**Kick-off: laser cladding robot arm**

The customer runs repair shops that rebuild worn shafts, dies and valve seats. It operates its own cells, and its own fitters mend them. It needs a floor-standing six-axis robot arm with a coaxial powder cladding head. Laser, controller, powder feeder and cooler stand beside it and aren't ours. We plan 200 a year.

Motion
- Reach 1.85 m from the base's turning axis to the wrist centre; turn 180° either way.
- Carry 12 kg at the tool flange, head included, at full reach. Flange to ISO 9409-1-50-4-M6.
- 175°/s on the first three axes, 360°/s on the next two, 500°/s on the last.
- With the head on, tilt the nozzle flange 90° either way from the forearm's line.
- When any one wrist axis reverses, the working point may lose 0.3 mm at most.

Cladding
- 2 kW from a 0.6 mm fibre, NA 0.12, QBH plug. Spot adjustable from 2 to 3 mm.
- Tracks must come out alike in every direction, and the operator must see the melt pool along the beam.

Site
- Base within 600 x 800 mm, fixed connectors included, on M16 floor anchors. Arm and head 360 kg at most, for the shops' hoists.
- Metal dust and wash-down: arm to IP67. 5 to 45 °C.
- 400 V three-phase, 3.4 kW mean draw. Cooling water at 4 bar.

Upkeep
- Protective glass changed without tools.
- Any motor changed with the arm on its floor bolts.
- Brakes hold the arm when power fails; each can be released alone, at the base, and not by accident.
- Running into the base's end stop at full speed may spoil only a replaceable part.

We are a small machine builder. We have no permanent moulds for metal, and no machine that finishes gear teeth after hardening.

---

**What the shoulder has to hold**

The worst static case is the arm stretched out level. I set the shoulder 150 mm in front of the turning axis, make the lower arm 900 mm, and put the wrist centre 795 mm forward of the elbow and 115 mm above it. That gives 150 + 900 + √(795² + 115²) = 1,853 mm of reach. The beam stands another 165 mm out, so 12 kg there puts 12 × 9.81 × 1.87 = 220 N m on axis 2. The arm's own weight puts on far more. I estimate 1,220 N m with 12 kg hung on besides the 7.7 kg head, and about 1,080 N m at the brief's 12 kg in all. Mass far out therefore matters more than the payload.

That decides where the wrist motors go. Three of 2.1 kg each at the wrist, not behind the elbow, would add 6.3 × 9.81 × 0.85 = 53 N m to axes 2 and 3, and put their plugs beside the melt. They go behind the elbow. It also decides the metals: ductile iron for base, frame and lower arm, where stiffness counts, and aluminium A356 for the castings from the elbow outward. The forearm tube is 95 mm outside and 78 mm inside. The payload bends it by 118 N × 0.6 m = 71 N m, under 2 MPa, so stiffness and casting rule its wall.

A spring balancer could relieve axis 2, but it is one more part to wear. A 1,225 N m reducer holds the arm without one. The lower arm hangs on one side of both its reducers. A fork would need a second hub and bearing at each joint, and would shut in the cables.

**Keeping play off a long lever**

A plain spur train could turn axis 1. But a module 2 mesh with 0.08 mm of play on a 100 mm radius is 1.5 mm at full reach. So the last stage of axes 1 to 3 is a bought cycloidal reducer with its own main bearings, and spur gears stand only before it. On axis 1, 36 teeth drive 100 and then comes 52:1, which cuts that 1.5 mm to 0.03 mm. The pair also moves the motor 136 mm off the centre, which leaves a 52 mm way for six cables. Axis 2 is driven directly at 145:1. Axis 3 has 20 to 28 teeth and 105:1, together 147:1.

At 175°/s the three motors turn at 4,210 to 4,290 rpm, under their 4,500. The main motors' 10.5 N m gives 1,517 N m on axis 1 and 1,522 N m on axis 2 before losses, against ratings of 980 and 1,225. The elbow's 3.5 N m gives 514 against 412. Axes 2 and 3 therefore need about 80% efficiency. The brakes hold 16 × 145 = 2,320 N m and 6 × 147 = 882 N m, well above the load: 1,080 N m on axis 2 and, as the load's centre lies no further out than the beam, at most 1,080 × 0.97/1.87 = 560 N m on axis 3.

Reducer 1's main bearing needs watching too: I estimate 1,850 N m of tilt in motion against 2,450 allowed. Axis 2's full peak would go beyond the running limit, so I keep that peak for emergency stops, whose tilt has still to be checked against the bearing's momentary limit.

Turning 180° both ways rules out a fixed block, which would cost its own width of travel. A 32 mm S355 pin hangs on a hinge under the frame. A lug on the base swings it 20° to either side before it seats, so axis 1 stops at about 182°. In a crash the pin bends, and one shoulder screw releases it.

**Three drives through one tube**

Axis 4 turns the forearm tube through two spur stages, 40:1. Axes 5 and 6 run through it on concentric shafts, then through spur pairs of 22 to 46 and bevels of 11 to 48. Axis 6 adds a mitre pair. Belts could do it, but they would need tensioning inside a sealed wrist. The bevels have straight teeth, which we can mill. The wrist motors' 1.9 N m becomes 77, 94 and 79 N m before losses, against ratings of 50, 45 and 15. The payload asks 118 N × 0.165 m = 19 N m of axes 4 and 5; axis 6 can hold it up to 127 mm off its line. The wrist brakes' 2 N m each hold 80 N m or more at the joint.

Play adds up mesh by mesh. Axis 4 has 0.05 mm on 65 mm plus a little from the first stage, 3.1 minutes of arc. Axis 5 has 2.9. Axis 6 would have 6.3, half of it from the mitre pair: 0.02 mm on 21 mm. So that pair is set without play, which leaves 3.0. Its gears have 14 teeth each, so every tooth always meets the same mate and can be lapped to it. Shims set all the bevel meshes. Their steps of 0.01 mm would still leave the mitre pair up to 0.8 minutes, so its last shim goes in a step too thick and is lapped down until the pair just turns freely.

**Light, powder and a view of the melt**

A side-fed powder jet lays different tracks in different directions, so three jets meet on the beam, 11 mm under the nozzle tip. The camera has to look along the same line, without standing in the beam. A dichroic mirror at 45° passes the laser and sends the melt's light sideways to the camera.

A lens of f 100 makes the beam 2 × 100 × 0.12 = 24 mm wide. The clear ways are 34 mm, the collimator's water-cooled 33 mm sleeve is the stop, and the window's way is 30 mm. With f 200 below, the 0.6 mm fibre images at 1.2 mm. The beam then widens by 24/200 = 0.12 mm per mm, so sliding the nozzle 20 mm changes the spot at the powder focus. I estimate 1.5 to 3.5 mm, to be checked by burn marks. The protective window sits in a drawer with two thumb screws.

**How it is made and put together**

At 200 a year, and without permanent moulds for metal, the large shells are sand castings, with drafted walls, cores for the cable and oil spaces, and 3 mm of stock on most machined faces. Weldments would need far more hand work, and stress relief before boring. Gears are 16MnCr5, cut and case-hardened. Since we can't finish hardened flanks by machine, each pair is to be lapped together and then kept as a pair. The two drive shafts are 42CrMo4; the outer one has its pinion cut on and induction-hardened. Head blocks are milled or turned from 6061 and anodised; the nozzle is nickel-plated copper, to carry heat into its water jacket. Sheet brackets and cover plates are laser-cut. Motors, reducers, bearings, seals, optics, camera and connectors are bought.

The six cables are clamped at the base's box cover and again on the frame. Between the clamps lies 1.2 m in a turn round the base, which takes the 180° of twist and lets the cover come off with its plugs in. Two cables go on inside the lower arm to the elbow.

Assembly runs from the floor up: reducer 1 into the frame, frame onto base, lower arm, elbow housing, then forearm and wrist as bench-built units, and the head last. For service, motors 1 and 2 have screwed caps over their plugs, and motors 3 to 6 lie under one cover with seven screws. The arm must be propped before a motor leaves with its brake, and oil drained where it stands above the seat.

**Against the brief**

- Reach: met, 1,853 mm. Turn of 180° either way: met.
- 12 kg at full reach: holding it is met by estimate on axis 2, with 1,080 of 1,225 N m; the load on axis 3 still has to be summed against its 412 N m; moving it, and motor heating, are to be tested. Flange standard: met, with four M6 on a 50 mm circle, a 31.5 mm pilot and a 6 mm pin.
- Speeds: met for each axis alone; the wrist motors turn at 2,420, 2,970 and 3,480 rpm, also under 4,500. Motor 6 also follows axes 4 and 5, and all three at full speed in the adding sense would need about 6,250 rpm, so the controller must share the speed out.
- Nozzle tilt of 90°: met. The bare wrist does 120°, but this head's adapter would touch the wrist housing a few degrees past 100°, so the controller must limit it to 100°. The tool flange clears the cast fork by only about 1.6 mm, which a sand casting's tolerance can use up, so the fork needs milling there, or more room, before release. The nozzle must also be kept off the frame near +75° of axis 3.
- 0.3 mm on reversal: just missed on axis 4 as drawn, and to be tested on axes 4, 5 and 6. With the nozzle slid right out the working point lies up to 332 mm from either axis, which makes 0.302 and 0.28 mm; axis 4 thus just misses, and the lapping is untried. Its last pair must be cut and lapped to 0.04 mm of play, not 0.05, which would make 0.25 mm. On axis 6, a mitre pair with play would make 288 mm × 6.3 minutes = 0.53 mm. Set without play, it leaves 288 mm × 3.0 minutes = 0.25 mm. That rests on the same lapping, so it has to be measured on every arm before it ships, and the pair must still turn freely all the way round. Until then, programs should approach from one side on that axis.
- 2 kW and spot size: to be tested. QBH plug, tracks alike in every direction and view along the beam: provided for; the tracks need trial beads.
- Base: met, about 515 x 701 mm with connectors; it takes six M16 anchors.
- Mass: met. I budgeted 291 kg; the pieces add up to about 321 kg.
- IP67, 5 to 45 °C, and water circuits at 4 bar: to be tested. The head itself isn't sealed to IP67.
- 400 V: met, as all six motors are 400 V types. Mean draw of 3.4 kW: to be tested on a real cladding program.
- Glass without tools, and motors changed in place: met. Brakes: holding and release are met on paper. Six sunk buttons release them singly, on the controller's 24 V. In a full power cut that is gone, so each arm ships with a 24 V battery and its charger, to be kept charged at the cell. Its plug fits the base's power connector, in place of the controller's, and feeds only these buttons, so that anyone pinned by the arm can be freed as soon as it is held up against dropping. The six brakes together draw 4 A at most, so 7 Ah last over an hour.
- End stop: to be tested. The loaded arm brings about 1,430 J. A 30 mm pin would absorb 1,420 to 1,680 J, depending on friction, and at the low end fall just short. This work grows with the cube of the diameter, so the 32 mm pin should absorb 1,720 to 2,040 J. It also presses a fifth harder on the castings: I estimate up to 340 N/mm² round the lug's shank and the hinge screw, where the iron should bear about 400. The test must show that too.

design.py (build123d, millimetres) builds the pieces and their assembly, and ends with product, the parts list, where each made piece names the folder of its shop programs. Its other words: bodies: what moves as one, the first standing still; joins: how the copies of a body hold; joints: a tree, each at 0 in the pose drawn; holds_by: the pair that keeps a setting, or hand, or load; stops: copies that meet at the end of a range; couples: gears, screws, belts and cables; followers: pushed along until they touch; cables: drawn only; order: each copy with the way it comes from, and how far; show: about six seconds of the product at work; stands: false if it is held, hung or bolted down; mounted: what a wall, door or bench holds; pushed: stays until it is moved on; yearly: how many are made in a year; spec: the ratings, loads, sizes and flows of such a product; drives: what moves each axis; tools: tool points with their payload. Part 1 of 5:

FILE: design.py
"""Laser cladding robot: a six-axis arm of 1.85 m reach and 12 kg payload with a coaxial powder head."""
import math
from functools import cache

from build123d import *

X, Y, Z = Vector(1, 0, 0), Vector(0, 1, 0), Vector(0, 0, 1)  # the robot's left, its back, up
ORIGIN = Vector(0, 0, 0)

# ---- Links
SHOULDER_OUT, SHOULDER_UP = 150, 445
LOWER_ARM, ELBOW_UP, FOREARM, FLANGE_OUT = 900, 115, 795, 85
HEAD_OUT = 80  # tool flange to beam
BASE_TURN = -5
STOCK, BACK_FACE = 3, 2.5  # on cast faces that are machined; the height that a back spot face clears
GASKET_SHEET, GASKET, SADDLE_SEAL, SADDLE_GAP = 1, 0.8, 2.5, 2  # each as made, and as squeezed
MOTOR_CORD, MOTOR_GLAND = 1.5, 1.2  # the O-ring round a motor's spigot, and the depth of its seat
FACE_CORD, FACE_GROOVE, FACE_GLAND = 2, 2.7, 1.5  # the O-ring of a flat joint, and the width and depth of its groove
PRESS, PUSH, SLIP, REGISTER = 0.02, 0.02, 0.04, 0.08  # on a diameter; a register is a reducer's spigot
JOURNAL, SMALL_JOURNAL = 0.011, 0.007  # over a bearing's bore: k5 or m5
TIGHT, SHIM = 0.03, 0.5  # on the seat of an output gear; a pack of shim rings, chosen in steps of 0.01 at assembly

# ---- Base
BASE_R, FOOT_R, FOOT_HALF, FOOT_H = 214, 272, 48, 34
FEET, FOOT_HOLES = (0, 120, 240), (216.5, 250)
DECK_UNDER, DECK_SEAT, DECK_TOP = 122, 145, 150
RIBS, RIB_HOLE_R = 16, 168
BOX_HALF, BOX_BACK, BOX_TOP, BOX_MID, BOX_END = 175, 290, 194, 105, 400
BOX_WALL = 7
FLOOR_R, FLOOR_OPENING, FLOOR_RECESS, FLOOR_FLANGE = 204, 364, 8, 24
THICK_SHEET, THIN_PLATE, PLATE = 3.04, 4.76, 6.35
SPACER, BOARD = 12, 1.6
BRAKE_BOARD, MEASURING_BOARD = (124, 42), (124, 68)
BOARD_EDGE, BUTTON_PITCH, BUTTON_HOLE, BATTERY_PITCH = 4.5, 17, 11, 68
BUTTON_GUARD, FINGER_HOLE, GUARD_PITCH = 9.5, 14.5, 124
DRAIN_WALL, DRAIN_BARB = 12, 14

# ---- Axis 1: hollow cycloidal reducer, its case on the frame
R1_OUTPUT, R1_FLANGE, R1_SPIGOT, R1_INPUT = 176, 250, 210, 89
R1_UNDER, R1_SEAT, R1_TOP = 170, 192, 222
CABLE_TUBE, CABLE_WAY = 60, 52
HARNESS, HARNESS_ROWS, HARNESS_PITCH = (12, 12, 8) * 2, (-5, 10), 14  # the cables in the tube, in two rows of three
HARNESS_GRIP, JAW_HALF, JAW_THICK, JAW_CAP, JAW_FOOT = 0.6, 33, 12, 12, 57  # their clamps squeeze each cable by the grip
COIL_R, COIL_Z, COIL_END = 130, 34, 62  # their turn round the base
GEAR_1 = (240, 262)  # heights of the teeth
TUBE_RING, SEAL_1, TUBE_TOP, TURRET_ROOF = 155, 264, 273, 285.2

# ---- Frame
TURRET_R, TURRET_UNDER, MOTOR_1_PAD = 138, 172, 288
BARREL_R, BARREL_SIDE, HOOD_RIM, MOTOR_2_PAD = 145, -111, 34, -15
STOP_PIN_R, STOP_PIN_D, STOP_MOUTH = 168, 38, 246
STOP_SHANK, STOP_HINGE, STOP_SWING, STOP_SLOT = 32, 275, 20, -200
STOP_THROAT, STOP_TIP, STOP_LIP = 263, DECK_TOP + 4, DECK_TOP + 7  # heights
LUG_D, LUG_H, LUG_SHANK, LUG_DEPTH = 38, 34, 32, 26  # the fixed stop of axis 1
POST_D, POST_SHANK = 26, 22  # the fixed stop of axis 3

# ---- Axes 2 and 3: flange, its thickness, spigot, output, case bolt circle, output bolt circle
R2_FLANGE, R2_THICK, R2_SPIGOT, R2_OUTPUT, R2_CASE_PCD, R2_OUTPUT_PCD = 221, 24, 182, 160, 202, 130
R3_FLANGE, R3_THICK, R3_SPIGOT, R3_OUTPUT, R3_CASE_PCD, R3_OUTPUT_PCD = 159, 20, 118, 112, 142, 86
REDUCER_SEAT, REDUCER_BACK, OUTPUT_FACE = -78, -40, -119
MOTOR_3_PAD, R3_BACK, R3_STUB, GEAR_3 = -22, -54, 15, (-52, -41)
RATIO_1, RATIO_2, RATIO_3 = 52, 145, 105

# ---- Lower arm
ARM_FACE, ARM_BELLY, ARM_PARTING = -114, -88, -146
ARM_OUTER = (-197, -164)  # outer edge at axis 2 and at axis 3
HUB_2_R, HUB_3_R, HUB_2_FLOOR, HUB_3_FLOOR = 120, 77, -142, -139
ARM_WALL, ARM_CROWN = 7, 13  # the outer wall stands so far beyond the edge
BRACKET_FOOT, BRACKET_LEG, BRACKET_LEAN, BRACKET_RADIUS, BEND_K = 80, 36, 40, 6, 0.43  # the upper clamp's bracket
ARM_WINDOWS, ARM_CABLE_WINDOWS, ARM_BOSSES = (455, 615), (275, 725), (213, 415, 637)
ARM_PAD_Y, ARM_PAD_Z = -98, 275
DAMPER_D, DAMPER_H, DAMPER_CORE, DAMPER_GRIP, DAMPER_SPIGOT = 52, 22, 28, 10, 16

# ---- Upper arm, from the point of axis 4 above axis 3
ELBOW_RIGHT, ELBOW_LEFT, ELBOW_BULGE, ELBOW_TOP, ELBOW_UNDER = -84, 105, 138, 122, -215
SEAM, SPLIT, GEAR_FLOOR, NOSE_END = -30, -93, -46, -275
GEAR_COVER_SEAT, COVER_FLANGE, SEAT_STOCK = -118, 10, 1.5  # the screws' seats, and what the spot faces take off them
REAR_BEARING, FRONT_BEARING = 123, 243  # forward to each
TUBE_D, TUBE_START, TUBE_COLLAR, TUBE_FLANGE, TUBE_END = 95, 117, 277, 564, 580
WHEEL_4_BACK, WHEEL_5_BACK, FIRST_GEARS = 97, 68, (50, 60)
GEAR_BEARING, FIRST_KEY, KEY_5 = 38, 54, 80
HUB_LAND = 0.5  # the raised face by which a gear's hub bears on an inner ring
LAYSHAFT_BEARING, LAYSHAFT_ASIDE = 126, 7  # forward to the layshaft's front bearing, and how far off its axis this passes the wheel of axis 4
SHAFT_5_BEARINGS, SHAFT_5_START = (TUBE_START - 12, TUBE_END - 21), WHEEL_5_BACK - 4
REAR_SEAL, FRONT_SEAL, INNER_SEAL = (28, 42, 7), (25, 47, 7), (12, 18, 3)  # on the drive shafts
SHAFT_5_BORE, PINION_SHANK, GEAR_BORE, CROWN_BORE = 14.3, 9, 12, 18
BRACKET_Y = -168

# ---- Gears: module, teeth, profile shift
PINION_1, WHEEL_1 = (2, 36, 0), (2, 100, 0)
PINION_3, WHEEL_3 = (1.5, 20, 0), (1.5, 28, 0)
MOTOR_PINION, FIRST_WHEEL, WHEEL_6 = (1, 14, 0.3), (1, 76, -0.3), (1, 64, -0.3)
PINION_4, WHEEL_4 = (1.25, 14, 0.3), (1.25, 104, -0.3)
SHAFT_PINION, WRIST_WHEEL = (1, 22, 0), (1, 46, 0)
BEVEL_PINION, BEVEL_WHEEL, MITRE = (2.5, 11, 48, 8, 0.3), (2.5, 48, 11, 8, -0.3), (3, 14, 14, 10, 0)
STUB_TIP, STUB_ROOT = 0.8, 1.05
# A mesh's backlash, of which each gear takes half: in modules on spurs, in mm on bevels, which shims bring up to their mates.
# Each pair is lapped to it after hardening. It leaves 3.1 and 2.9 minutes of arc on axes 4 and 5, and would leave 6.3 on axis 6.
# So the mitre pair, though drawn with it, is lapped and shimmed to run without play, which leaves 3.0.
BACKLASH, BEVEL_BACKLASH = 0.04, 0.02
MESH_SHIFT = 0.25  # a wrist motor slides so far each way on its seat: its screws clamp it where the mesh just runs free

# ---- Wrist, from the crossing of axes 4, 5 and 6
CHEEK_R, CHEEK_IN, CHEEK_OUT, CHEEK_FLOOR = 78, 32, 61, 44
CHEEK_FLARE, FLARE_START, FORK_END, THROAT_END = 2.5, 42, 95, 92  # the cast fork's room for the tool flange
CROWN_ROOM = 124
WRIST_BACK = FOREARM - TUBE_END
SPUR_FLOOR, HOLDER, SPUR_HUB = 170, (66, 172), 28
TILT_HALF, TILT_R, TILT_NOSE, TILT_CAP, TILT_BORE = 30, 36, 62, 70, 46
TRUNNION_START, TRUNNION_END, TRUNNION_SEAT, BEVEL_BACK = 26, 53, 47.5, 59.5
TILT_BEARING, TILT_BOSS, TILT_SEAL, FLANGE_SEAL = 39, 49, (68, 78, 5), (32, 45, 7)
SEAL_LEAD_IN, SEAL_LEAD_ANGLE = 4, 25  # DIN 3760: on the diameter, and its slope
FLANGE_BEARING, FLANGE_HUB, NOSE_RING, CAP_GAP = 27, 57, 59.5, 0.2
CROWN_INSIDE, CROWN_WEB, CROWN_KEY, CROWN_END = 102, 54.5, 58.5, 64
CROWN_SPIGOT, CROWN_SEAT, TILT_SHOULDER = 44, 53, 76
TILT_PCD, FLANGE_KEY, FLANGE_SEAT = 55, 65, 74
WRIST_COVER_SEAT, COVER_PLUG = 5, Vector(85, 5, 11)

# ---- Head, from the crossing of axis 6 and the beam
BLOCK_HALF, SPLITTER_TOP, SPLITTER_UNDER, ADAPTER = 34, 35, -42, 12
COLLIMATOR_TOP, SOCKET_SEAT, SOCKET_TOP, FOCUS_UNDER, SLEEVE_SEAT, SLEEVE_END = 122, 137, 144, -113, -120, -166
COLLIMATOR_LENS, FOCUS_LENS, LENS_EDGE, LENS_STACK, DRAWER_Z = 57, -66, 8, 9.6, -94
FIBRE_END = COLLIMATOR_LENS + 99  # just inside the collimator's focus, so that the beam's waist lies under the nozzle tip
PILOT_D, PILOT, CENTRING_D, CENTRING_Z = 42, 3, 34, -109
# The optics take 2 kW from a fibre of NA 0.12 at most, a beam of 24. Both lenses turn their convex side to the parallel beam. Their only stop is the water-cooled collimator.
BEAM_STOP, BEAM_WAY, WINDOW_WAY, NOZZLE_WAY = 33, 34, 30, 28
DRAWER_FACE, DRAWER_END, WINDOW, WINDOW_Z = -BLOCK_HALF - GASKET, 21, (34, 5), DRAWER_Z - 1
CAMERA_X, CAMERA_WAY, CAMERA_BLOCK_TOP, CAMERA_Z = 92, 0, 90, 140
CAMERA_HALF, CAMERA_LID_Z, CAMERA_LID_PITCH = 25, 62, 36
ROD_MIRROR, ROD_FLOOR = 12.5, CAMERA_WAY - 7
SPLITTER_ANGLE, SPLITTER_Z = 45, CAMERA_WAY + 2  # its lower face sends the melt's light to the camera
SPLITTER, SPLITTER_BORE, SPLITTER_FACE, SPLITTER_GRIP = (50, 3, 40), 52, 17.5, 5  # the mirror; its holder's bore, distance from the beam, and slot
NOZZLE_TOP, JACKET_UNDER, TIP_SEAT, FOCUS, POWDER_ANGLE = -192, -206, -250, -268, 32
POWDER_TURNS, POWDER_MOUTH, POWDER_TUBE = (80, 200, 320), 70.6, (5, 1, 52)

# ---- Servo motors: square, length, bolt circle, screw, spigot, flange, shaft, shaft's length
BIG_MOTOR = (130, 268, 145, 8, 110, 14, 24, 47)
ELBOW_MOTOR = (100, 146, 115, 6, 95, 10, 14, 30)
WRIST_MOTOR = (60, 160, 70, 5, 50, 8, 16, 18)
MOTOR_CAP, GLAND_PITCH = 42, 30

# ---- Standard parts
PITCH = {3: 0.5, 4: 0.7, 5: 0.8, 6: 1, 8: 1.25, 10: 1.5, 12: 1.75}
CLEAR = {3: 3.4, 4: 4.5, 5: 5.5, 6: 6.6, 8: 9, 10: 11, 12: 13.5}
HEAD_D = {3: 5.5, 4: 7, 5: 8.5, 6: 10, 8: 13, 10: 16, 12: 18}
HEX_KEY = {3: 2.5, 4: 3, 5: 4, 6: 5, 8: 6, 10: 8, 12: 10}
KEY_DEPTH = {3: (1.8, 1.4), 4: (2.5, 1.8), 5: (3, 2.3), 8: (4, 3.3)}  # DIN 6885 by the key's width: in the shaft, in the hub; thin hubs and hollow shafts take a narrower key than the table's
BEARINGS = {"698": (8, 19, 6), "6000": (10, 26, 8), "6001": (12, 28, 8), "6005-2RS": (25, 47, 12), "61916": (80, 110, 16), "61918": (90, 125, 18),
            "7002 AC": (15, 32, 9), "7004 AC": (20, 42, 12), "7205 B": (25, 52, 15), "71814 AC": (70, 90, 10)}


# ======== Places
def polar(r, angle):
    return r * math.cos(math.radians(angle)), r * math.sin(math.radians(angle))


def across(way, height=0):
    """The sketch plane square to a main axis: (y, z) for X, (x, z) for Y, (x, y) for Z."""
    return Plane.YZ.offset(height) if abs(way.X) > 0.5 else Plane.XZ.offset(-height) if abs(way.Y) > 0.5 else Plane.XY.offset(height)


def spots(way, height, points):
    return [across(way, height).from_local_coords(p) for p in points]


def corners(u, v, r=None, centre=(0, 0)):
    return [(centre[0] + a * u, centre[1] + b * v) + ((r,) if r else ()) for a, b in ((1, -1), (1, 1), (-1, 1), (-1, -1))]


def ring(centre, way, pcd, count, start=0):
    angles = count if isinstance(count, tuple) else [start + 360 * k / count for k in range(count)]
    return [Vector(centre) + p for p in spots(way, 0, [polar(pcd / 2, a) for a in angles])]


def shifted(points, by):
    return [p + by for p in points]


def put(at, way=Z, turn=0):
    """A piece's z along way, and its x at the angle turn in the sketch plane."""
    toward = across(way).from_local_coords(polar(1, turn))
    return Plane(Vector(at), toward - way * toward.dot(way), way).location


def centres(a, b):
    return a[0] * (a[1] + b[1]) / 2


def meshed(turn, gear, toward, mate):
    """The turn of a gear that lies in the direction toward from one that stands at turn."""
    return toward + 180 + 180 / mate[1] + (toward - turn) * gear[1] / mate[1]


def outer_side(z):
    """The x of the lower arm's outer edge at that height above axis 2."""
    return round(ARM_OUTER[0] + (ARM_OUTER[1] - ARM_OUTER[0]) * z / LOWER_ARM)


BASE = Rot(0, 0, BASE_TURN)
AXIS_2 = Vector(0, -SHOULDER_OUT, SHOULDER_UP)
AXIS_3 = AXIS_2 + Z * LOWER_ARM
AXIS_4 = AXIS_3 + Z * ELBOW_UP
AXIS_5 = AXIS_4 - Y * FOREARM
BEAM = AXIS_5 - Y * (FLANGE_OUT + HEAD_OUT)
ARM, ELBOW, WRIST, HEAD = Pos(AXIS_2), Pos(AXIS_4), Pos(AXIS_5), Pos(BEAM)

BASE_BOLTS = ring(Z * DECK_UNDER, Z, 146, 12, 15)
EARTH, = ring(Z * DECK_UNDER, Z, 260, (45,))
FLOOR_SCREWS = ring(Z * FLOOR_RECESS, Z, FLOOR_R + FLOOR_OPENING / 2, 24, 7.5)
DRAIN, DRAIN_OUTLET = Vector(-56, 0, DECK_UNDER), Vector(3 - BASE_R, 0, 66)  # oil of axis 1
BOX_SCREWS = spots(Y, BOX_BACK, corners(134, 68, centre=(0, BOX_MID)))
GUARD_SCREWS = spots(Z, BOX_TOP, corners(138, 25, centre=(0, 245)))
LEVEL_PAD = Vector(95, 245, BOX_TOP)
POWER_INLET, SIGNAL_INLET, AIR_INLET = spots(Y, BOX_END, [(-80, 78), (-122, 126), (-50, 115)])
POWER_SCREWS = shifted(spots(Y, 0, corners(51.5, 16)), POWER_INLET)  # size 16 B bulkhead housing
SIGNAL_SCREWS = shifted(spots(Y, 0, corners(14.5, 14.5)), SIGNAL_INLET)
POWER_FLANGE, POWER_CUTOUT, SIGNAL_FLANGE, SIGNAL_CUTOUT = corners(52.5, 17.5, 4), (38, 12.5, 5), corners(15, 15, 4), 26
BRAKE_BOARD_AT, MEASURING_BOARD_AT, BATTERY_AT = spots(Y, BOX_END - BOX_WALL, [(50, 143), (50, 81), (-56, 147)])
BRAKE_BOARD_HOLES, MEASURING_BOARD_HOLES = (corners(w / 2 - BOARD_EDGE, h / 2 - BOARD_EDGE) for w, h in (BRAKE_BOARD, MEASURING_BOARD))
BOARD_SPACERS = shifted(spots(Y, 0, BRAKE_BOARD_HOLES), BRAKE_BOARD_AT) + shifted(spots(Y, 0, MEASURING_BOARD_HOLES), MEASURING_BOARD_AT)
BRAKE_PLUGS, MEASURING_PLUGS = [(30, -13), (-16, -13)], [(-24, -27), (14, -27), (34, -27), (-40, 24), (-22, 24)]  # on the boards
BUTTON_ROW = [((k - 2.5) * BUTTON_PITCH, 10) for k in range(6)]
BUTTONS = shifted(spots(Y, BOX_WALL, BUTTON_ROW), BRAKE_BOARD_AT)
BUTTON_MIDDLE = (BUTTONS[0] + BUTTONS[-1]) / 2
BUTTON_GUARD_SCREWS = ring(BUTTON_MIDDLE, Y, GUARD_PITCH, 2)
BATTERY_SCREWS = ring(BATTERY_AT, Y, BATTERY_PITCH, 2)

HARNESS_WAYS = [Vector(k * HARNESS_PITCH, y) for y in HARNESS_ROWS for k in (-1, 0, 1)]
JAW_SCREWS, JAW_FEET = [(s * (JAW_HALF - 7), JAW_THICK / 2) for s in (-1, 1)], [(s * HARNESS_PITCH, JAW_FOOT) for s in (-1, 1)]
FRAME_CLAMP, BOX_CLAMP = put(Z * MOTOR_1_PAD), put((-47, BOX_BACK + GASKET - JAW_THICK, 115), Y)
BOX_CLAMP_SCREWS = [(BOX_CLAMP * Pos(p)).position for p in spots(Z, JAW_THICK, JAW_FEET)]
MOTOR_1 = Vector(0, centres(PINION_1, WHEEL_1), MOTOR_1_PAD)
MOTOR_2 = AXIS_2 + X * MOTOR_2_PAD
CASE_1_BOLTS = ring(Z * R1_SEAT, Z, 232, 12, 15)
WHEEL_1_SCREWS = ring(Z * (GEAR_1[0] + 3), Z, 77, 6)
CASE_2_BOLTS = ring(AXIS_2 + X * REDUCER_SEAT, X, R2_CASE_PCD, 12, 15)
STOP_PIN, STOP_LUG = Vector(0, -STOP_PIN_R, STOP_HINGE), Vector(0, STOP_PIN_R, DECK_TOP)
FILLER = Vector(-82, 62, 279)  # axis 1 is filled to the top of its gear wheel
FRAME_PLUGS = [Vector(TURRET_R - 4, 0, 242), *spots(X, MOTOR_2_PAD, [(-SHOULDER_OUT - 78, SHOULDER_UP + 22), (-SHOULDER_OUT, SHOULDER_UP - 80)])]
CAP_SCREWS, CAP_HOLLOW = spots(Z, 0, corners(56, 32) + corners(32, 56)), corners(39, 39, 10)
CAP_GLANDS = spots(X, BIG_MOTOR[0] / 2 + 4, [(s * GLAND_PITCH / 2, 19) for s in (-1, 1)])
CAPS = [put(at + way * (BIG_MOTOR[1] + GASKET), way) for at, way in ((MOTOR_1, Z), (MOTOR_2, X))]

HUB_2_BOLTS = ring(X * HUB_2_FLOOR, X, R2_OUTPUT_PCD, 12, 15)
HUB_3_BOLTS = ring(X * HUB_3_FLOOR + Z * LOWER_ARM, X, R3_OUTPUT_PCD, 12, 15)
DAMPERS = ring(X * ARM_FACE, X, 340, (66, 114)) + ring(X * ARM_FACE + Z * LOWER_ARM, X, 216, (240, 300))
ARM_BOSS_TOPS = [Vector(outer_side(z) - 17, 0, z) for z in ARM_BOSSES]
ARM_BRACKET_SCREWS = ring(ARM_BOSS_TOPS[-1], X, GLAND_PITCH, 2)
BRACKET_BEND = Axis((BRACKET_FOOT, 0, THIN_PLATE + BRACKET_RADIUS), -Y)
BEND_ALLOWANCE = math.radians(BRACKET_LEAN) * (BRACKET_RADIUS + BEND_K * THIN_PLATE)
BENT_LEG = Pos(BRACKET_BEND.position) * Rot(0, -BRACKET_LEAN, 0) * Pos(0, 0, -BRACKET_BEND.position.Z)
LOWER_CLAMP, ARM_BRACKET = (ARM * put(top, -X, 90) for top in ARM_BOSS_TOPS[::2])
UPPER_CLAMP = ARM_BRACKET * BENT_LEG * put(X * BRACKET_LEG, -Z)

ELBOW_AXIS = -Z * ELBOW_UP
MOTOR_3 = ELBOW_AXIS + Vector(MOTOR_3_PAD, centres(PINION_3, WHEEL_3), 0)
CASE_3_BOLTS = ring(ELBOW_AXIS + X * REDUCER_SEAT, X, R3_CASE_PCD, 12, 15)
ELBOW_STOP, = ring(ELBOW_AXIS + X * REDUCER_SEAT, X, 188, (142.5,))
LAYSHAFT_WAY, MOTOR_4_WAY, MOTOR_5_WAY, MOTOR_6_WAY = 55, 160, 0, 165
LAYSHAFT, = ring(ORIGIN, Y, 2 * centres(PINION_4, WHEEL_4), (LAYSHAFT_WAY,))
LAYSHAFT_ENTRY = LAYSHAFT + LAYSHAFT.normalized() * LAYSHAFT_ASIDE
LAYSHAFT_TURN = meshed(0, WHEEL_4, LAYSHAFT_WAY, PINION_4)
SHAFT_5_TURN, SHAFT_6_TURN = meshed(180, WRIST_WHEEL, 180, SHAFT_PINION), meshed(0, WRIST_WHEEL, 0, SHAFT_PINION)
WRIST_DRIVES = [(LAYSHAFT, LAYSHAFT_TURN, FIRST_WHEEL, MOTOR_4_WAY), (ORIGIN, SHAFT_5_TURN, FIRST_WHEEL, MOTOR_5_WAY), (ORIGIN, SHAFT_6_TURN, WHEEL_6, MOTOR_6_WAY)]
WRIST_MOTORS = [ring(at + Y * SEAM, Y, 2 * centres(MOTOR_PINION, wheel), (way,))[0] for at, _, wheel, way in WRIST_DRIVES]
WRIST_ROTORS = [ELBOW * put(at, Y, meshed(*drive[1:], MOTOR_PINION)) for at, drive in zip(WRIST_MOTORS, WRIST_DRIVES)]
WRIST_MOTOR_SCREWS = [p for at in WRIST_MOTORS for p in ring(at, Y, WRIST_MOTOR[2], 4, 45)]
GEAR_COVER_SCREWS = spots(Y, SPLIT, [(94, 73), (94, -39), (94, -104), (40, -111), (-70, -88), (-72, 72), (-44, 109), (12, 111), (72, 109)])
GEAR_COVER_DOWELS = spots(Y, SPLIT, [(94, -58), (-66, 92)])
ELBOW_COVER_SCREWS = spots(Y, SEAM, [(95, 90), (107, -31), (121, -198), (8, -206), (-75, 58), (-46, 113)])
ELBOW_PLUGS = spots(X, ELBOW_LEFT - 3, [(-58, 80), (-58, 5)])
REDUCER_3_PLUGS = spots(Y, SPLIT, [(-47, -136), (-47, -162)])
INLET, INLET_OUTLINE, INLET_WINDOW = Vector(50, SPLIT, -168), corners(43, 26, 9), (18, 17, 10)
INLET_SCREWS = shifted(spots(Y, 0, corners(42, 24)), INLET)
INLET_GLANDS = shifted(spots(Y, -PLATE - GASKET, [(12, s * GLAND_PITCH / 2) for s in (1, -1)]), INLET)
JUNCTION, JUNCTION_PITCH = Vector(68, -78, -80), 60
BRACKET_SCREWS = spots(Y, BRACKET_Y, [(-22, -102), (4, -102)])
BRACKET_CLAMP, CLAMP_SLOPE = Vector(-52, BRACKET_Y, -132), -60  # the cables rise from it, clear of the folded lower arm
ELBOW_CLAMP = ELBOW * put(BRACKET_CLAMP, Y, CLAMP_SLOPE)
WHEEL_4_SCREWS = ring(Z * WHEEL_4_BACK, Z, 64, 8)

SHORT_SHAFT = centres(SHAFT_PINION, WRIST_WHEEL)
WRIST_BOLTS, WRIST_DOWELS = corners(48, 45), [(61, 27), (-61, -27)]
WRIST_COVER_HOLES = [(-66, 24), (-40, 58), (8, 70), (62, 57), (96, -46), (42, -61), (-16, -68), (-64, -28)]
WRIST_COVERS = [WRIST * put(way * CHEEK_OUT, way) for way in (X, -X)]
TILT_SCREWS = (25, 75, 125, 235, 285, 335)
HOLDER_SCREW_Y = 140
WRIST_PLUGS = spots(X, CHEEK_OUT + 1, [(HOLDER_SCREW_Y, s * 36) for s in (1, -1)])
NOSE_PCD, NOSE_OUTLINE = 66, corners(TILT_HALF - 8.3, TILT_HALF - 8.3, 8)
TOOL_SCREWS = ring(ORIGIN, Z, 50, 4, 45)  # ISO 9409-1-50-4-M6

ADAPTER_Y = HEAD_OUT - ADAPTER
HEAD_SCREWS, HEAD_DOWELS = spots(Y, ADAPTER_Y, corners(44, 27.5, centre=(0, -3.5))), ring(Y * ADAPTER_Y, Y, 88, 2)
TIE_SCREWS = corners(25, 25)
SPLITTER_SEAT = Vector(0, -BLOCK_HALF, SPLITTER_Z)
SPLITTER_SCREWS = ring(SPLITTER_SEAT, Y, SPLITTER_BORE + 6, (60, 120, 240, 300))
CAMERA_SCREWS = spots(X, BLOCK_HALF, corners(19, 17, centre=(0, -1)))
CAMERA_LID, LEAD_CLIP = Vector(CAMERA_X, -CAMERA_HALF, CAMERA_LID_Z), Vector(CAMERA_X + CAMERA_HALF, 6, 57)
CAMERA_LID_SCREWS = ring(CAMERA_LID, Y, CAMERA_LID_PITCH, 2)
DRAWER_SCREWS = spots(Y, -BLOCK_HALF, [(s * 30.5, DRAWER_Z) for s in (-1, 1)])
WATER_PORTS = spots(Y, -BLOCK_HALF, corners(15, 26, centre=(0, 76)))
WATER_PLUGS = spots(Z, COLLIMATOR_TOP, [(s * 15, -24) for s in (-1, 1)])
GAS_PORT = Vector(BLOCK_HALF, 10, -106)
CENTRING_WAYS = (X, Y, -X, -Y)
CLIP_SCREWS = spots(X, BLOCK_HALF, [(y, -68) for y in (-8, 16)])
JACKET_PORTS = [(way * 33 + Z * (NOZZLE_TOP + JACKET_UNDER) / 2, way) for way in (X, -X)]
SLEEVE_SCREWS = [(way * 34 + Z * (SLEEVE_END + 4.5), way) for way in (X, -Y)]
POWDER_WAYS = [Vector(*polar(math.sin(math.radians(POWDER_ANGLE)), turn), math.cos(math.radians(POWDER_ANGLE))) for turn in POWDER_TURNS]


# ======== Features. Those that a machine cuts enter their sizes in the piece's feature table.
FEATURES = []


def enter(kind, **sizes):
    FEATURES.append(dict(sizes, kind=kind))


def belt(circles, inset=0):
    """The outline that a belt takes anticlockwise round circles (u, v, r); a negative r is a hollow."""
    discs = [(Vector(u, v), r - inset) for u, v, r in circles]
    if len(discs) == 1:
        return Face(Wire.make_circle(discs[0][1], Plane(discs[0][0])))
    normals = [math.degrees(math.atan2((b - a).Y, (b - a).X) - math.acos((p - q) / (b - a).length)) for (a, p), (b, q) in zip(discs, discs[1:] + discs[:1])]
    edges = []
    for k, (centre, r) in enumerate(discs):
        sweep = (normals[k] - normals[k - 1]) % 360 - 360 * (r < 0)
        arc = [centre + polar(r, normals[k - 1] + sweep * f) for f in (0, 0.5, 1)]
        after, r_after = discs[(k + 1) % len(discs)]
        edges += [Edge.make_three_point_arc(*arc), Edge.make_line(arc[2], after + polar(r_after, normals[k]))]
    return Face(Wire(edges))


def polygon(points):
    return Face(Wire.make_polygon([Vector(*p) for p in points]))


def lofted(sections, first=0, last=0, mode=Mode.ADD):
    """A ruled body through sections, with radii round its first and its last face."""
    body = Solid.make_loft([s.outer_wire() for s in sections], ruled=True)
    for section, r in ((sections[0], first), (sections[-1], last)):
        if r:
            body = body.fillet(r, min(body.faces(), key=lambda f: (f.center() - section.center()).length).edges())
    add(body, mode=mode)


def drafted(way, circles, rows, first=0, last=0, mode=Mode.ADD):
    """One outline through rows (height, inset) along a main axis."""
    lofted([across(way, height) * belt(circles, inset) for height, inset in rows], first, last, mode)


def prism(way, outline, start, end, mode=Mode.ADD):
    extrude(across(way, start) * outline, end - start, dir=way, mode=mode)


def spun(profile):
    """The solid that a closed profile of (diameter, z) or (diameter, z, corner radius) sweeps about z."""
    points = [p for k, p in enumerate(profile) if p[:2] != profile[k - 1][:2]]
    section = polygon([(p[0] / 2, p[1]) for p in points])
    for d, z, r in (p for p in points if len(p) == 3):
        section = section.fillet_2d(r, [section.vertices().sort_by_distance((d / 2, z))[0]])
    return Solid.revolve(Plane.XZ * section, 360, Axis.Z)


def revolved(profile, places=(Location(),), mode=Mode.ADD):
    body = spun(profile)
    add([place * body for place in places], mode=mode)


def steps(start, *stages):
    """The profile of cylinders (diameter, end) that follow each other from start."""
    ends = [start] + [end for _, end in stages]
    return [p for (d, end), begin in zip(stages, ends) for p in ((d, begin), (d, end))]


def closed(outside, inside=None):
    return outside + (inside or [(0, outside[0][1]), (0, outside[-1][1])])[::-1]


def chamfered(profile, size):
    """The closed profile with its square outer corners broken."""
    out = []
    for before, here, after in zip(profile[-1:] + profile, profile, profile[1:] + profile[:1]):
        a, b, c = (Vector(p[0] / 2, p[1]) for p in (before, here, after))
        if here[0] and (b - a).cross(c - b).Z > 0 and abs((b - a).dot(c - b)) < 1e-6 and min((b - a).length, (c - b).length) > 0.7:
            leg = size if min((b - a).length, (c - b).length) >= 3 * size else 0.3
            out += [(2 * p.X, p.Y) for p in (b + (a - b).normalized() * leg, b + (c - b).normalized() * leg)]
        else:
            out.append(here)
    return out


def turned(outside, inside=None, chamfer=0.5, mode=Mode.ADD):
    profile = chamfered(closed(outside, inside), chamfer)
    enter("turned", profile=profile)
    revolved(profile, mode=mode)


def grooved(d, start, end, top):
    enter("groove", d=d, start=start, end=end, top=top)
    revolved(closed(steps(start, (top + 1, end)), steps(start, (d, end))), mode=Mode.SUBTRACT)


def threaded(d, pitch, mouth, end, inside=False):
    """A thread that the lathe cuts; it stays plain in the solid."""
    enter("thread", d=d, pitch=pitch, mouth=mouth, end=end, inside=inside)


def faced(at, way):
    enter("face", at=Vector(at), way=way)
    split(bisect_by=Plane(Vector(at), z_dir=way), keep=Keep.BOTTOM)


def milled(way, outline, floor, depth, island=None):
    """A pocket or flat whose floor lies at that coordinate, open toward way."""
    face = across(way, floor) * (Face(outline.outer_wire(), [island.outer_wire()]) if island else outline)
    enter("pocket", face=face, way=way, depth=depth)
    extrude(face, depth, dir=way, mode=Mode.SUBTRACT)


def flared(mouths, throats, r):
    """Slopes both ends of a slot that is open below: a circle of radius r runs from each mouth up to its throat."""
    enter("flare", mouths=mouths, throats=throats, r=r, way=-Z)
    lofted([across(Z, ends[0].Z) * belt([(p.X, p.Y, r) for p in ends]) for ends in (mouths, throats)], mode=Mode.SUBTRACT)


def face_groove(way, path, face):
    """The groove of an O-ring that follows a belt on a flat joint."""
    milled(way, belt(path, -FACE_GROOVE / 2), face - sum(way) * FACE_GLAND, FACE_GLAND, island=belt(path, FACE_GROOVE / 2))


def contoured(way, outline, floor, depth):
    """Takes away all that lies outside the outline, from the floor toward way."""
    face = across(way, floor) * outline
    enter("contour", face=face, way=way, depth=depth)
    extrude(across(way, floor) * Face(Wire.make_circle(300), [outline.outer_wire()]), depth, dir=way, mode=Mode.SUBTRACT)


def flanked(way, outline, start, floor, depth):
    """Cleans up the cast side of a boss, as far as its outline lies beyond start in the sketch's first coordinate."""
    beyond = polygon(corners(200, 400, centre=(start + 200, 0)))
    enter("flank", wire=across(way, floor) * Wire((outline.outer_wire() & beyond).edges()), way=way)
    extrude(across(way, floor) * ((Face(outline.outer_wire().offset_2d(2 * STOCK)) - outline) & beyond), depth, dir=way, mode=Mode.SUBTRACT)


def block(low, high):
    enter("block", low=low, high=high)
    with Locations(low):
        Box(*(Vector(high) - Vector(low)), align=Align.MIN)


def holes(points, way, profile):
    revolved([(0, profile[0][1]), *profile, (0, profile[-1][1])], [put(p, way) for p in points], Mode.SUBTRACT)


def point(d, depth, tip=140):
    """The bottom that a drill leaves."""
    return [(d, -depth), (0, -depth - d / 2 * math.tan(math.radians(90 - tip / 2)))]


def bored(points, way, d, depth, above=0, fit=False):
    """Flat-bottomed bores; a fit has a lead-in and is H7, or N7 where it is drawn under size."""
    points = points if isinstance(points, list) else [Vector(points)]
    enter("bore", points=points, way=way, d=d, depth=depth, above=above, fit=fit)
    holes(points, way, ([(d + 1, 0), (d, -0.5)] if fit else [(d, above)]) + [(d, -depth)])


def drilled(points, way, d, depth, blind=False, above=0, tip=140):
    enter("drill", points=points, way=way, d=d, depth=depth, blind=blind, above=above)
    holes(points, way, [(d, above), *point(d, depth + (not blind), tip)])


def reamed(points, way, d, depth):
    enter("ream", points=points, way=way, d=d, depth=depth)
    holes(points, way, [(d, 0), (d, -depth), (d - 0.2, -depth), *point(d - 0.2, depth + 1)])


def tapped(points, way, size, depth, through=False, pitch=None, above=0):
    pitch = pitch or PITCH[size]
    core, depth = round(size - pitch + 0.01, 1), depth + 2 * pitch * through
    enter("tap", points=points, way=way, d=size, pitch=pitch, core=core, depth=depth, drill=depth + 2 * pitch, above=above)
    holes(points, way, [(size, above), (size, -depth), (core, -depth), *point(core, depth + 2 * pitch)])


def back_faced(points, way, hole, d, depth):
    """Through holes whose far side is spot-faced through the hole itself, at that depth under the mouth."""
    drilled(points, way, hole, depth + SEAT_STOCK)
    enter("back_face", points=points, way=way, hole=hole, d=d, depth=depth)
    holes(shifted(points, -way * depth), -way, [(d, BACK_FACE), (d, 0)])


def plug_port(points, way, wall):
    """M12 x 1.5 with a spot face, for a DIN 908 plug."""
    bored(points, way, 20, 0, above=10)
    tapped(points, way, 12, 15, pitch=1.5)
    drilled(points, way, 8, wall)


def zero_mark(way, centre, r, angle, depth, width=4):
    """A notch in the rim of a face, at radius r from an axis. A joint's two marks line up at its zero."""
    (u, v, _), height = across(way).to_local_coords(centre), (centre - way * depth).dot(Vector(*map(abs, way)))
    milled(way, belt([(u + a, v + b, width / 2) for a, b in (polar(r - width / 4, angle), polar(r + width, angle))]), height, depth)


def key_outline(width, length, middle=0):
    return belt([(0, middle + s * (length - width) / 2, width / 2) for s in (-1, 1)])


def keyseat(d, width, length, middle):
    milled(X, key_outline(width, length, middle), d / 2 - KEY_DEPTH[width][0], KEY_DEPTH[width][0] + 0.5)


def keyway(d, width, start, end):
    top = d / 2 + KEY_DEPTH[width][1]
    enter("broach", section={"type": "keyway", "w": width, "to": top}, bore=d, start=start, end=end)
    prism(Z, polygon(corners(top / 2, width / 2, centre=(top / 2, 0))), start, end, Mode.SUBTRACT)


def half_gap(module, teeth, shift, backlash, r):
    """Half the angle between two 20 degree involute teeth at radius r."""
    pressure = math.radians(20)
    here = math.acos(min(1, module * teeth / 2 * math.cos(pressure) / r))
    tooth = (math.pi / 2 + 2 * shift * math.tan(pressure) - backlash / module) / teeth + math.tan(pressure) - pressure - math.tan(here) + here
    return 180 / teeth - math.degrees(tooth)


def tip_d(gear):
    return gear[0] * (gear[1] + 2 + 2 * gear[2])


def thinning(gear):
    """What a gear's teeth give up to their mesh's backlash."""
    return (BACKLASH * gear[0] if len(gear) == 3 else BEVEL_BACKLASH) / 2


def hobbed(gear, start, end):
    """Spur teeth, the first on +x."""
    module, teeth, _ = gear
    enter("hob", gear=gear, start=start, end=end)
    radii = [tip_d(gear) / 2 - module * depth for depth in (2.25, 2, 1.75, 1.55, 1.3, 0.9, 0.45, -0.05)]
    flanks = [[Vector(*polar(r, 360 * (k + 0.5) / teeth + s * half_gap(*gear, thinning(gear), r))) for r in radii[::s]] for k in range(teeth) for s in (-1, 1)]
    outline = Wire([edge for a, b in zip(flanks, flanks[1:] + flanks[:1]) for edge in (Edge.make_spline(a), Edge.make_line(a[-1], b[0]))])
    extrude(across(Z, start) * Face(Wire.make_circle(radii[-1] + 1), [outline]), end - start, dir=Z, clean=False, mode=Mode.SUBTRACT)


def on_cone(gear, height, scale=1):
    """Diameter, and distance from the apex, at so many modules above a bevel gear's shifted pitch cone."""
    module, teeth, mate, _, shift = gear
    cone = math.atan2(teeth, mate)
    return scale * module * (teeth + 2 * (height + shift) * math.cos(cone)), scale * module * (mate / 2 - (height + shift) * math.sin(cone))


def toe(gear):
    return 1 - 2 * gear[3] / gear[0] / math.hypot(gear[1], gear[2])


def bevel_blank(gear):
    return [on_cone(gear, STUB_TIP, toe(gear)), on_cone(gear, STUB_TIP), on_cone(gear, -STUB_ROOT - 0.5)]


def bevel_flank(gear, count=9):
    """One flank of the gap on +x, at the heel, from the root to just over the tip. All of it runs to the apex."""
    module, teeth, mate, _, shift = gear
    cone = math.atan2(teeth, mate)
    virtual = teeth / math.cos(cone)
    flank = []
    for k in range(count):
        r = module * (virtual / 2 + shift - STUB_ROOT + (STUB_ROOT + STUB_TIP + 0.25) * k / (count - 1))
        u, v = polar(r, half_gap(module, virtual, shift, thinning(gear), r))
        d, z = on_cone(gear, u / module - virtual / 2 - shift)
        flank.append(Vector(d / 2, v, z))
    return flank


def bevel_ends(gear):
    """Where a gap runs out of the blank at the toe and at the heel, as shares of the cone distance."""
    return toe(gear) - 0.16 * (gear == MITRE) - 0.03, 1.03


def bevelled(gear):
    """Straight bevel teeth whose apex is the origin, the first on +x."""
    enter("bevel", gear=gear, way=-Z)
    sections = []
    for scale in bevel_ends(gear):
        a, b = ([Vector(p.X, s * p.Y, p.Z) * scale for p in bevel_flank(gear)] for s in (1, -1))
        sections.append(Wire([Edge.make_spline(a), Edge.make_line(a[-1], b[-1]), Edge.make_spline(b[::-1]), Edge.make_line(b[0], a[0])]))
    gap = Solid.make_loft(sections, ruled=True)
    with PolarLocations(0, gear[1], 180 / gear[1]):
        add(gap, mode=Mode.SUBTRACT, clean=False)


def recesses(points, seat, end, r, centre, wall=0):
    """Cast recesses along y for screw heads, open toward the rim; with a wall, the metal that backs them."""
    for p in points:
        out = Vector(p.X - centre[0], p.Z - centre[1])
        out = Vector(math.copysign(30, out.X), 0) if abs(out.X) * centre[2] > abs(out.Y) else Vector(0, math.copysign(30, out.Y))
        back = math.copysign(30, end - seat) * bool(wall)
        drafted(Y, [(p.X, p.Z, r + wall), (p.X + out.X, p.Z + out.Y, r + wall + 2)], [(seat - back, 0), (end, -0.02 * abs(end - seat))], mode=Mode.SUBTRACT)


# ======== Base
BOX_OUTLINE = corners(150, 58, 18, (0, BOX_MID))
BOX_OPENING = corners(120, 36, 22, (0, BOX_MID))


def box_body(wall, back):
    """The connector box behind the ring, hollowed in front for the stop pin's path."""
    with BuildPart() as box:
        half = [(86, 90, 20), (BOX_HALF - 18, 149, 20), (BOX_HALF - 18, back - 20, 20)]
        drafted(Z, half + [(-x, y, r) for x, y, r in half[::-1]], [(-STOCK + 1.3 * wall, wall), (BOX_TOP + STOCK - 2 * wall, wall + 4)])
        revolved(closed([(300, 128 - wall), (380 + 2 * wall, 132 - wall), (420 + 2 * wall, 200)]), mode=Mode.SUBTRACT)
    return box.part


@cache
def base_skin():
    with BuildPart() as skin:
        revolved(closed([(2 * BASE_R + 2, -STOCK), (2 * BASE_R - 2, 94, 10), (380, 136, 6), (206, 143), (200, DECK_TOP + STOCK)]), [Rot(0, 0, 90)])
        rib = Solid.make_loft([(across(Z, z) * belt(corners(7, 43, 4, (0, -139)), inset)).outer_wire() for z, inset in ((120, -1), (DECK_TOP + 2, 0.5))], True)
        add([Rot(0, 0, 360 * k / RIBS) * rib for k in range(2 - RIBS // 2, RIBS // 2 - 1)])
        add(box_body(0, BOX_BACK + 5.8))
        drafted(Z, [(s * 14, STOP_PIN_R, 24) for s in (-1, 1)], [(125, -1), (DECK_TOP + 2, 0.5)])  # boss for the stop lug
        for foot in FEET:
            turn = Rot(0, 0, foot)
            lofted([turn * across(Z, z) * belt(corners(FOOT_HALF - 8, 42, 8, (0, 50 - FOOT_R)), inset) for z, inset in ((-STOCK, -1), (FOOT_H + 1, 0.5))], last=3)
            for side in (-1, 1):  # gussets
                lofted([turn * across(Z, z) * belt(corners(half, (out - 176) / 2, 3, (side * 39, -(out + 170) / 2))) for z, half, out in ((30, 3.5, 260), (139, 1.5, 188))])
            lofted([turn * across(Z, z) * belt(corners(22, 40, 8, (0, -244)), inset) for z, inset in ((FOOT_H + 1, 0), (160, -2.4))], mode=Mode.SUBTRACT)
    return skin.part


@cache
def base_room():
    """The hollow for the harness, open below and behind"""
    with BuildPart() as room:
        revolved(closed([(404, -STOCK), (402, 89, 5), (364, 117, 12), (200, DECK_UNDER - STOCK), *steps(DECK_UNDER - STOCK, (CABLE_WAY, DECK_TOP + STOCK + 1))]), [Rot(0, 0, 90)])
        add(box_body(11, BOX_BACK - 5))
        for foot in FEET:
            lofted([Rot(0, 0, foot) * across(Z, z) * belt(corners(30, 20, 16, (0, -213))) for z in (-10, 140)], mode=Mode.SUBTRACT)
        revolved(closed(steps(-10, (2 * FLOOR_R + 4, FLOOR_FLANGE)), steps(-10, (FLOOR_OPENING, FLOOR_FLANGE))), [Rot(0, 0, 90)], Mode.SUBTRACT)  # flange for the floor plate
        prism(Y, belt(BOX_OPENING), 250, BOX_BACK + 12)
    return room.part


def make_base():
    with BuildPart() as base:
        add(base_skin())
        add(base_room(), mode=Mode.SUBTRACT)
        faced(ORIGIN, -Z)
        bored(ORIGIN, -Z, 2 * FLOOR_R + 2, FLOOR_RECESS)
        bored(BASE_BOLTS + [EARTH], -Z, 22, 0, above=STOCK + 1.5)
        faced(Z * BOX_TOP, Z)
        bored(Z * DECK_TOP, Z, 376, 0, above=STOCK + 1)
        bored(Z * DECK_TOP, Z, R1_OUTPUT, DECK_TOP - DECK_SEAT, fit=True)
        bored(Z * DECK_SEAT, Z, CABLE_TUBE - 2, 28, fit=True)
        drilled(shifted(BASE_BOLTS, Z * (DECK_SEAT - DECK_UNDER)), Z, CLEAR[12], DECK_SEAT - DECK_UNDER)
        anchors = [p for r in FOOT_HOLES for p in ring(Z * FOOT_H, Z, 2 * r, tuple(foot - 90 for foot in FEET))]
        bored(anchors, Z, 30, 1, above=2)
        drilled(shifted(anchors, -Z * FOOT_H), -Z, 18, FOOT_H + 2)  # six M16 floor bolts
        tapped(ring(Z * DECK_TOP, Z, 2 * RIB_HOLE_R, tuple(360 * k / RIBS - 90 for k in range(2 - RIBS // 2, RIBS // 2 - 1))), Z, 10, 16)  # for the stops of axis 1
        tapped(GUARD_SCREWS + [LEVEL_PAD], Z, 6, 12)
        faced(Y * BOX_BACK, Y)
        tapped(BOX_SCREWS, Y, 6, 12)
        tapped(FLOOR_SCREWS, -Z, 6, 10)
        tapped([EARTH], -Z, 6, 13)
        for foot in FEET:
            for side in (-1, 1):  # guide grooves under each foot
                milled(-Z, Rot(0, 0, foot) * belt([(side * 22, y - FOOT_R, 7) for y in (-2, 12)]), 8, 8)
        bored(STOP_LUG, Z, LUG_SHANK, LUG_DEPTH + 1, fit=True)
        zero_mark(Z, Z * DECK_TOP, TURRET_R, 0, 1.5)
        plug_port([DRAIN], -Z, DECK_SEAT - DECK_UNDER)
        bored(DRAIN + Z * (DECK_SEAT - DECK_UNDER), Z, 14, 1.6)
        bored(DRAIN_OUTLET, -X, 28, 0, above=STOCK + 1)
        tapped([DRAIN_OUTLET], -X, 16, DRAIN_WALL, through=True, pitch=1.5)
    return base.part


def flat(outline, thickness, *patterns):
    """A piece cut from sheet, with patterns of holes (points, diameter)."""
    with BuildPart() as sheet:
        extrude(outline, thickness, dir=Z)
        for points, d in patterns:
            with Locations(*points):
                Hole(d / 2)
    return sheet.part


def xz(points, centre=ORIGIN):
    return [((p - centre).X, (p - centre).Z) for p in points]


def make_floor_plate():
    return flat(belt([(0, 0, FLOOR_R)]), THICK_SHEET, ([(p.X, p.Y) for p in FLOOR_SCREWS], 7))


def make_floor_gasket():
    return flat(belt([(0, 0, FLOOR_R)]), GASKET_SHEET, ([(p.X, p.Y) for p in FLOOR_SCREWS], 7), ([(0, 0)], FLOOR_OPENING))


def make_guard_plate():
    outline = belt([(BOX_HALF - 6, 218, 6), (BOX_HALF - 10, BOX_END - 14, 10), (0, BOX_END - 94, 100), (10 - BOX_HALF, BOX_END - 14, 10), (6 - BOX_HALF, 218, 6)])
    return flat(outline - belt(corners(19, 19, 4, (LEVEL_PAD.X, LEVEL_PAD.Y))), THICK_SHEET, ([(p.X, p.Y) for p in GUARD_SCREWS], 7))


def make_level_pad():
    """Covers the calibration pendulum's seat: the base's own top, milled with the reducer's seat, under a window in the guard plate."""
    return flat(belt(corners(26, 26, 4)), PLATE, ([(0, 0)], 7))


@cache
def box_cover_skin():
    with BuildPart() as skin:
        drafted(Y, BOX_OUTLINE, [(BOX_BACK + GASKET - STOCK, 0), (BOX_END + 2, 4)], last=10)
        recesses(BOX_SCREWS, BOX_BACK + COVER_FLANGE, BOX_END + 5, 7, (0, BOX_MID, 0))
    return skin.part

@cache
def box_cover_room():
    with BuildPart() as room:
        drafted(Y, BOX_OUTLINE, [(BOX_BACK + GASKET - STOCK, 6), (BOX_END - BOX_WALL, 10)], last=4)
        recesses(BOX_SCREWS, BOX_BACK + COVER_FLANGE, BOX_END + 5, 7, (0, BOX_MID, 0), 6)
        for p in BOX_CLAMP_SCREWS:  # lugs for the harness clamp
            drafted(Y, [(p.X, p.Z, 7), (p.X, p.Z - 24, 8)], [(p.Y - STOCK - 1, 0), (p.Y + 22, 0.5)], last=3, mode=Mode.SUBTRACT)
    return room.part


def make_box_cover():
    """Carries the inlets, both boards, the battery and the harness clamp, so that no plug is pulled when it comes off."""
    with BuildPart() as cover:
        add(box_cover_skin())
        add(box_cover_room(), mode=Mode.SUBTRACT)
        faced(Y * (BOX_BACK + GASKET), -Y)
        drilled(shifted(BOX_SCREWS, Y * GASKET), -Y, 7, COVER_FLANGE)
        tapped(BOX_CLAMP_SCREWS, -Y, 6, 15)
        faced(Y * BOX_END, Y)
        milled(Y, belt(corners(*POWER_CUTOUT, *xz([POWER_INLET]))), BOX_END - BOX_WALL - 1, BOX_WALL + 1)
        bored(SIGNAL_INLET, Y, SIGNAL_CUTOUT, BOX_WALL + 1)
        drilled(BUTTONS, Y, BUTTON_HOLE, BOX_WALL)
        tapped([AIR_INLET], Y, 16, BOX_WALL, through=True, pitch=1.5)
        tapped(POWER_SCREWS + BUTTON_GUARD_SCREWS + shifted(BATTERY_SCREWS, Y * BOX_WALL), Y, 4, BOX_WALL, through=True)
        tapped(SIGNAL_SCREWS + shifted(BOARD_SPACERS, Y * BOX_WALL), Y, 3, BOX_WALL, through=True)
    return cover.part


def make_button_guard():
    """Sinks each brake button in a well of its own, where only a fingertip reaches it"""
    buttons = [(x, 0) for x, _ in BUTTON_ROW]
    with BuildPart() as guard:
        block((-GUARD_PITCH / 2 - 6, -12, 0), (GUARD_PITCH / 2 + 6, 12, BUTTON_GUARD))
        milled(-Z, belt([(*at, 8.5) for at in (buttons[0], buttons[-1])]), 2.5, 2.5)  # room for the caps' rims
        drilled(spots(Z, BUTTON_GUARD, buttons), Z, FINGER_HOLE, BUTTON_GUARD - 2.5)
        drilled(ring(ORIGIN, Z, GUARD_PITCH, 2), -Z, CLEAR[4], BUTTON_GUARD)
    return guard.part


def make_box_gasket():
    return flat(belt(BOX_OUTLINE) - belt(BOX_OPENING), GASKET_SHEET, (xz(BOX_SCREWS), 7))


def make_brake_board():
    return flat(belt(corners(BRAKE_BOARD[0] / 2 - 2, BRAKE_BOARD[1] / 2 - 2, 2)), BOARD, (BRAKE_BOARD_HOLES, 3.2))


def make_measuring_board():
    return flat(belt(corners(MEASURING_BOARD[0] / 2 - 2, MEASURING_BOARD[1] / 2 - 2, 2)), BOARD, (MEASURING_BOARD_HOLES, 3.2))


def make_cable_tube():
    """Leads the harness through the oil of axis 1"""
    with BuildPart() as tube:
        turned(steps(DECK_UNDER, (CABLE_TUBE - 2 + 4 * PRESS, DECK_SEAT), (CABLE_TUBE, TUBE_TOP)), steps(DECK_UNDER, (CABLE_WAY, TUBE_TOP)), 1)
        grooved(CABLE_TUBE - 3, TUBE_RING - 1.4, TUBE_RING + 1.4, CABLE_TUBE)
    return tube.part


def harness_jaw(front, back):
    """A bar of the harness clamp, grooved for each row of cables that it meets."""
    block((-JAW_HALF, front, 0), (JAW_HALF, back, JAW_THICK))
    for at, d in zip(HARNESS_WAYS, HARNESS):
        if at.Y in (front, back):
            milled(Z, belt([(at.X, at.Y, (d - HARNESS_GRIP) / 2)]), -0.5, JAW_THICK + 0.5)


def make_harness_clamp():
    """One grips the harness on the frame and one on the box cover, so that neither the seal nor a plug takes its twist"""
    with BuildPart() as clamp:
        harness_jaw(HARNESS_ROWS[1], JAW_FOOT + 7)
        drilled(spots(Z, JAW_THICK, JAW_FEET), Z, CLEAR[6], JAW_THICK)
        tapped(spots(Y, HARNESS_ROWS[1], JAW_SCREWS), -Y, 6, 15)
    return clamp.part


def loose_jaw(front, back):
    with BuildPart() as jaw:
        harness_jaw(front, back)
        drilled(spots(Y, front, JAW_SCREWS), -Y, CLEAR[6], back - front)
    return jaw.part


def make_middle_jaw():
    return loose_jaw(*HARNESS_ROWS)


def make_outer_jaw():
    return loose_jaw(HARNESS_ROWS[0] - JAW_CAP, HARNESS_ROWS[0])


def make_stop_lug():
    """Pressed into the base; its cone lies along the swung stop pin"""
    with BuildPart() as lug:
        turned(steps(-LUG_DEPTH, (LUG_SHANK + 2 * PRESS, 0), (LUG_D, 1)) + [(LUG_D - 2 * (LUG_H - 1) * math.tan(math.radians(STOP_SWING)), LUG_H)], chamfer=1)
    return lug.part


# ======== Frame
def about_shoulder(r, angle, radius):
    """A circle at so many degrees forward of upright about axis 2."""
    up, forward = polar(r, angle)
    return -SHOULDER_OUT - forward, SHOULDER_UP + up, radius


BARREL = about_shoulder(0, 0, BARREL_R)
HOOD = [BARREL, (-8, 440, 24)]  # round motor 2
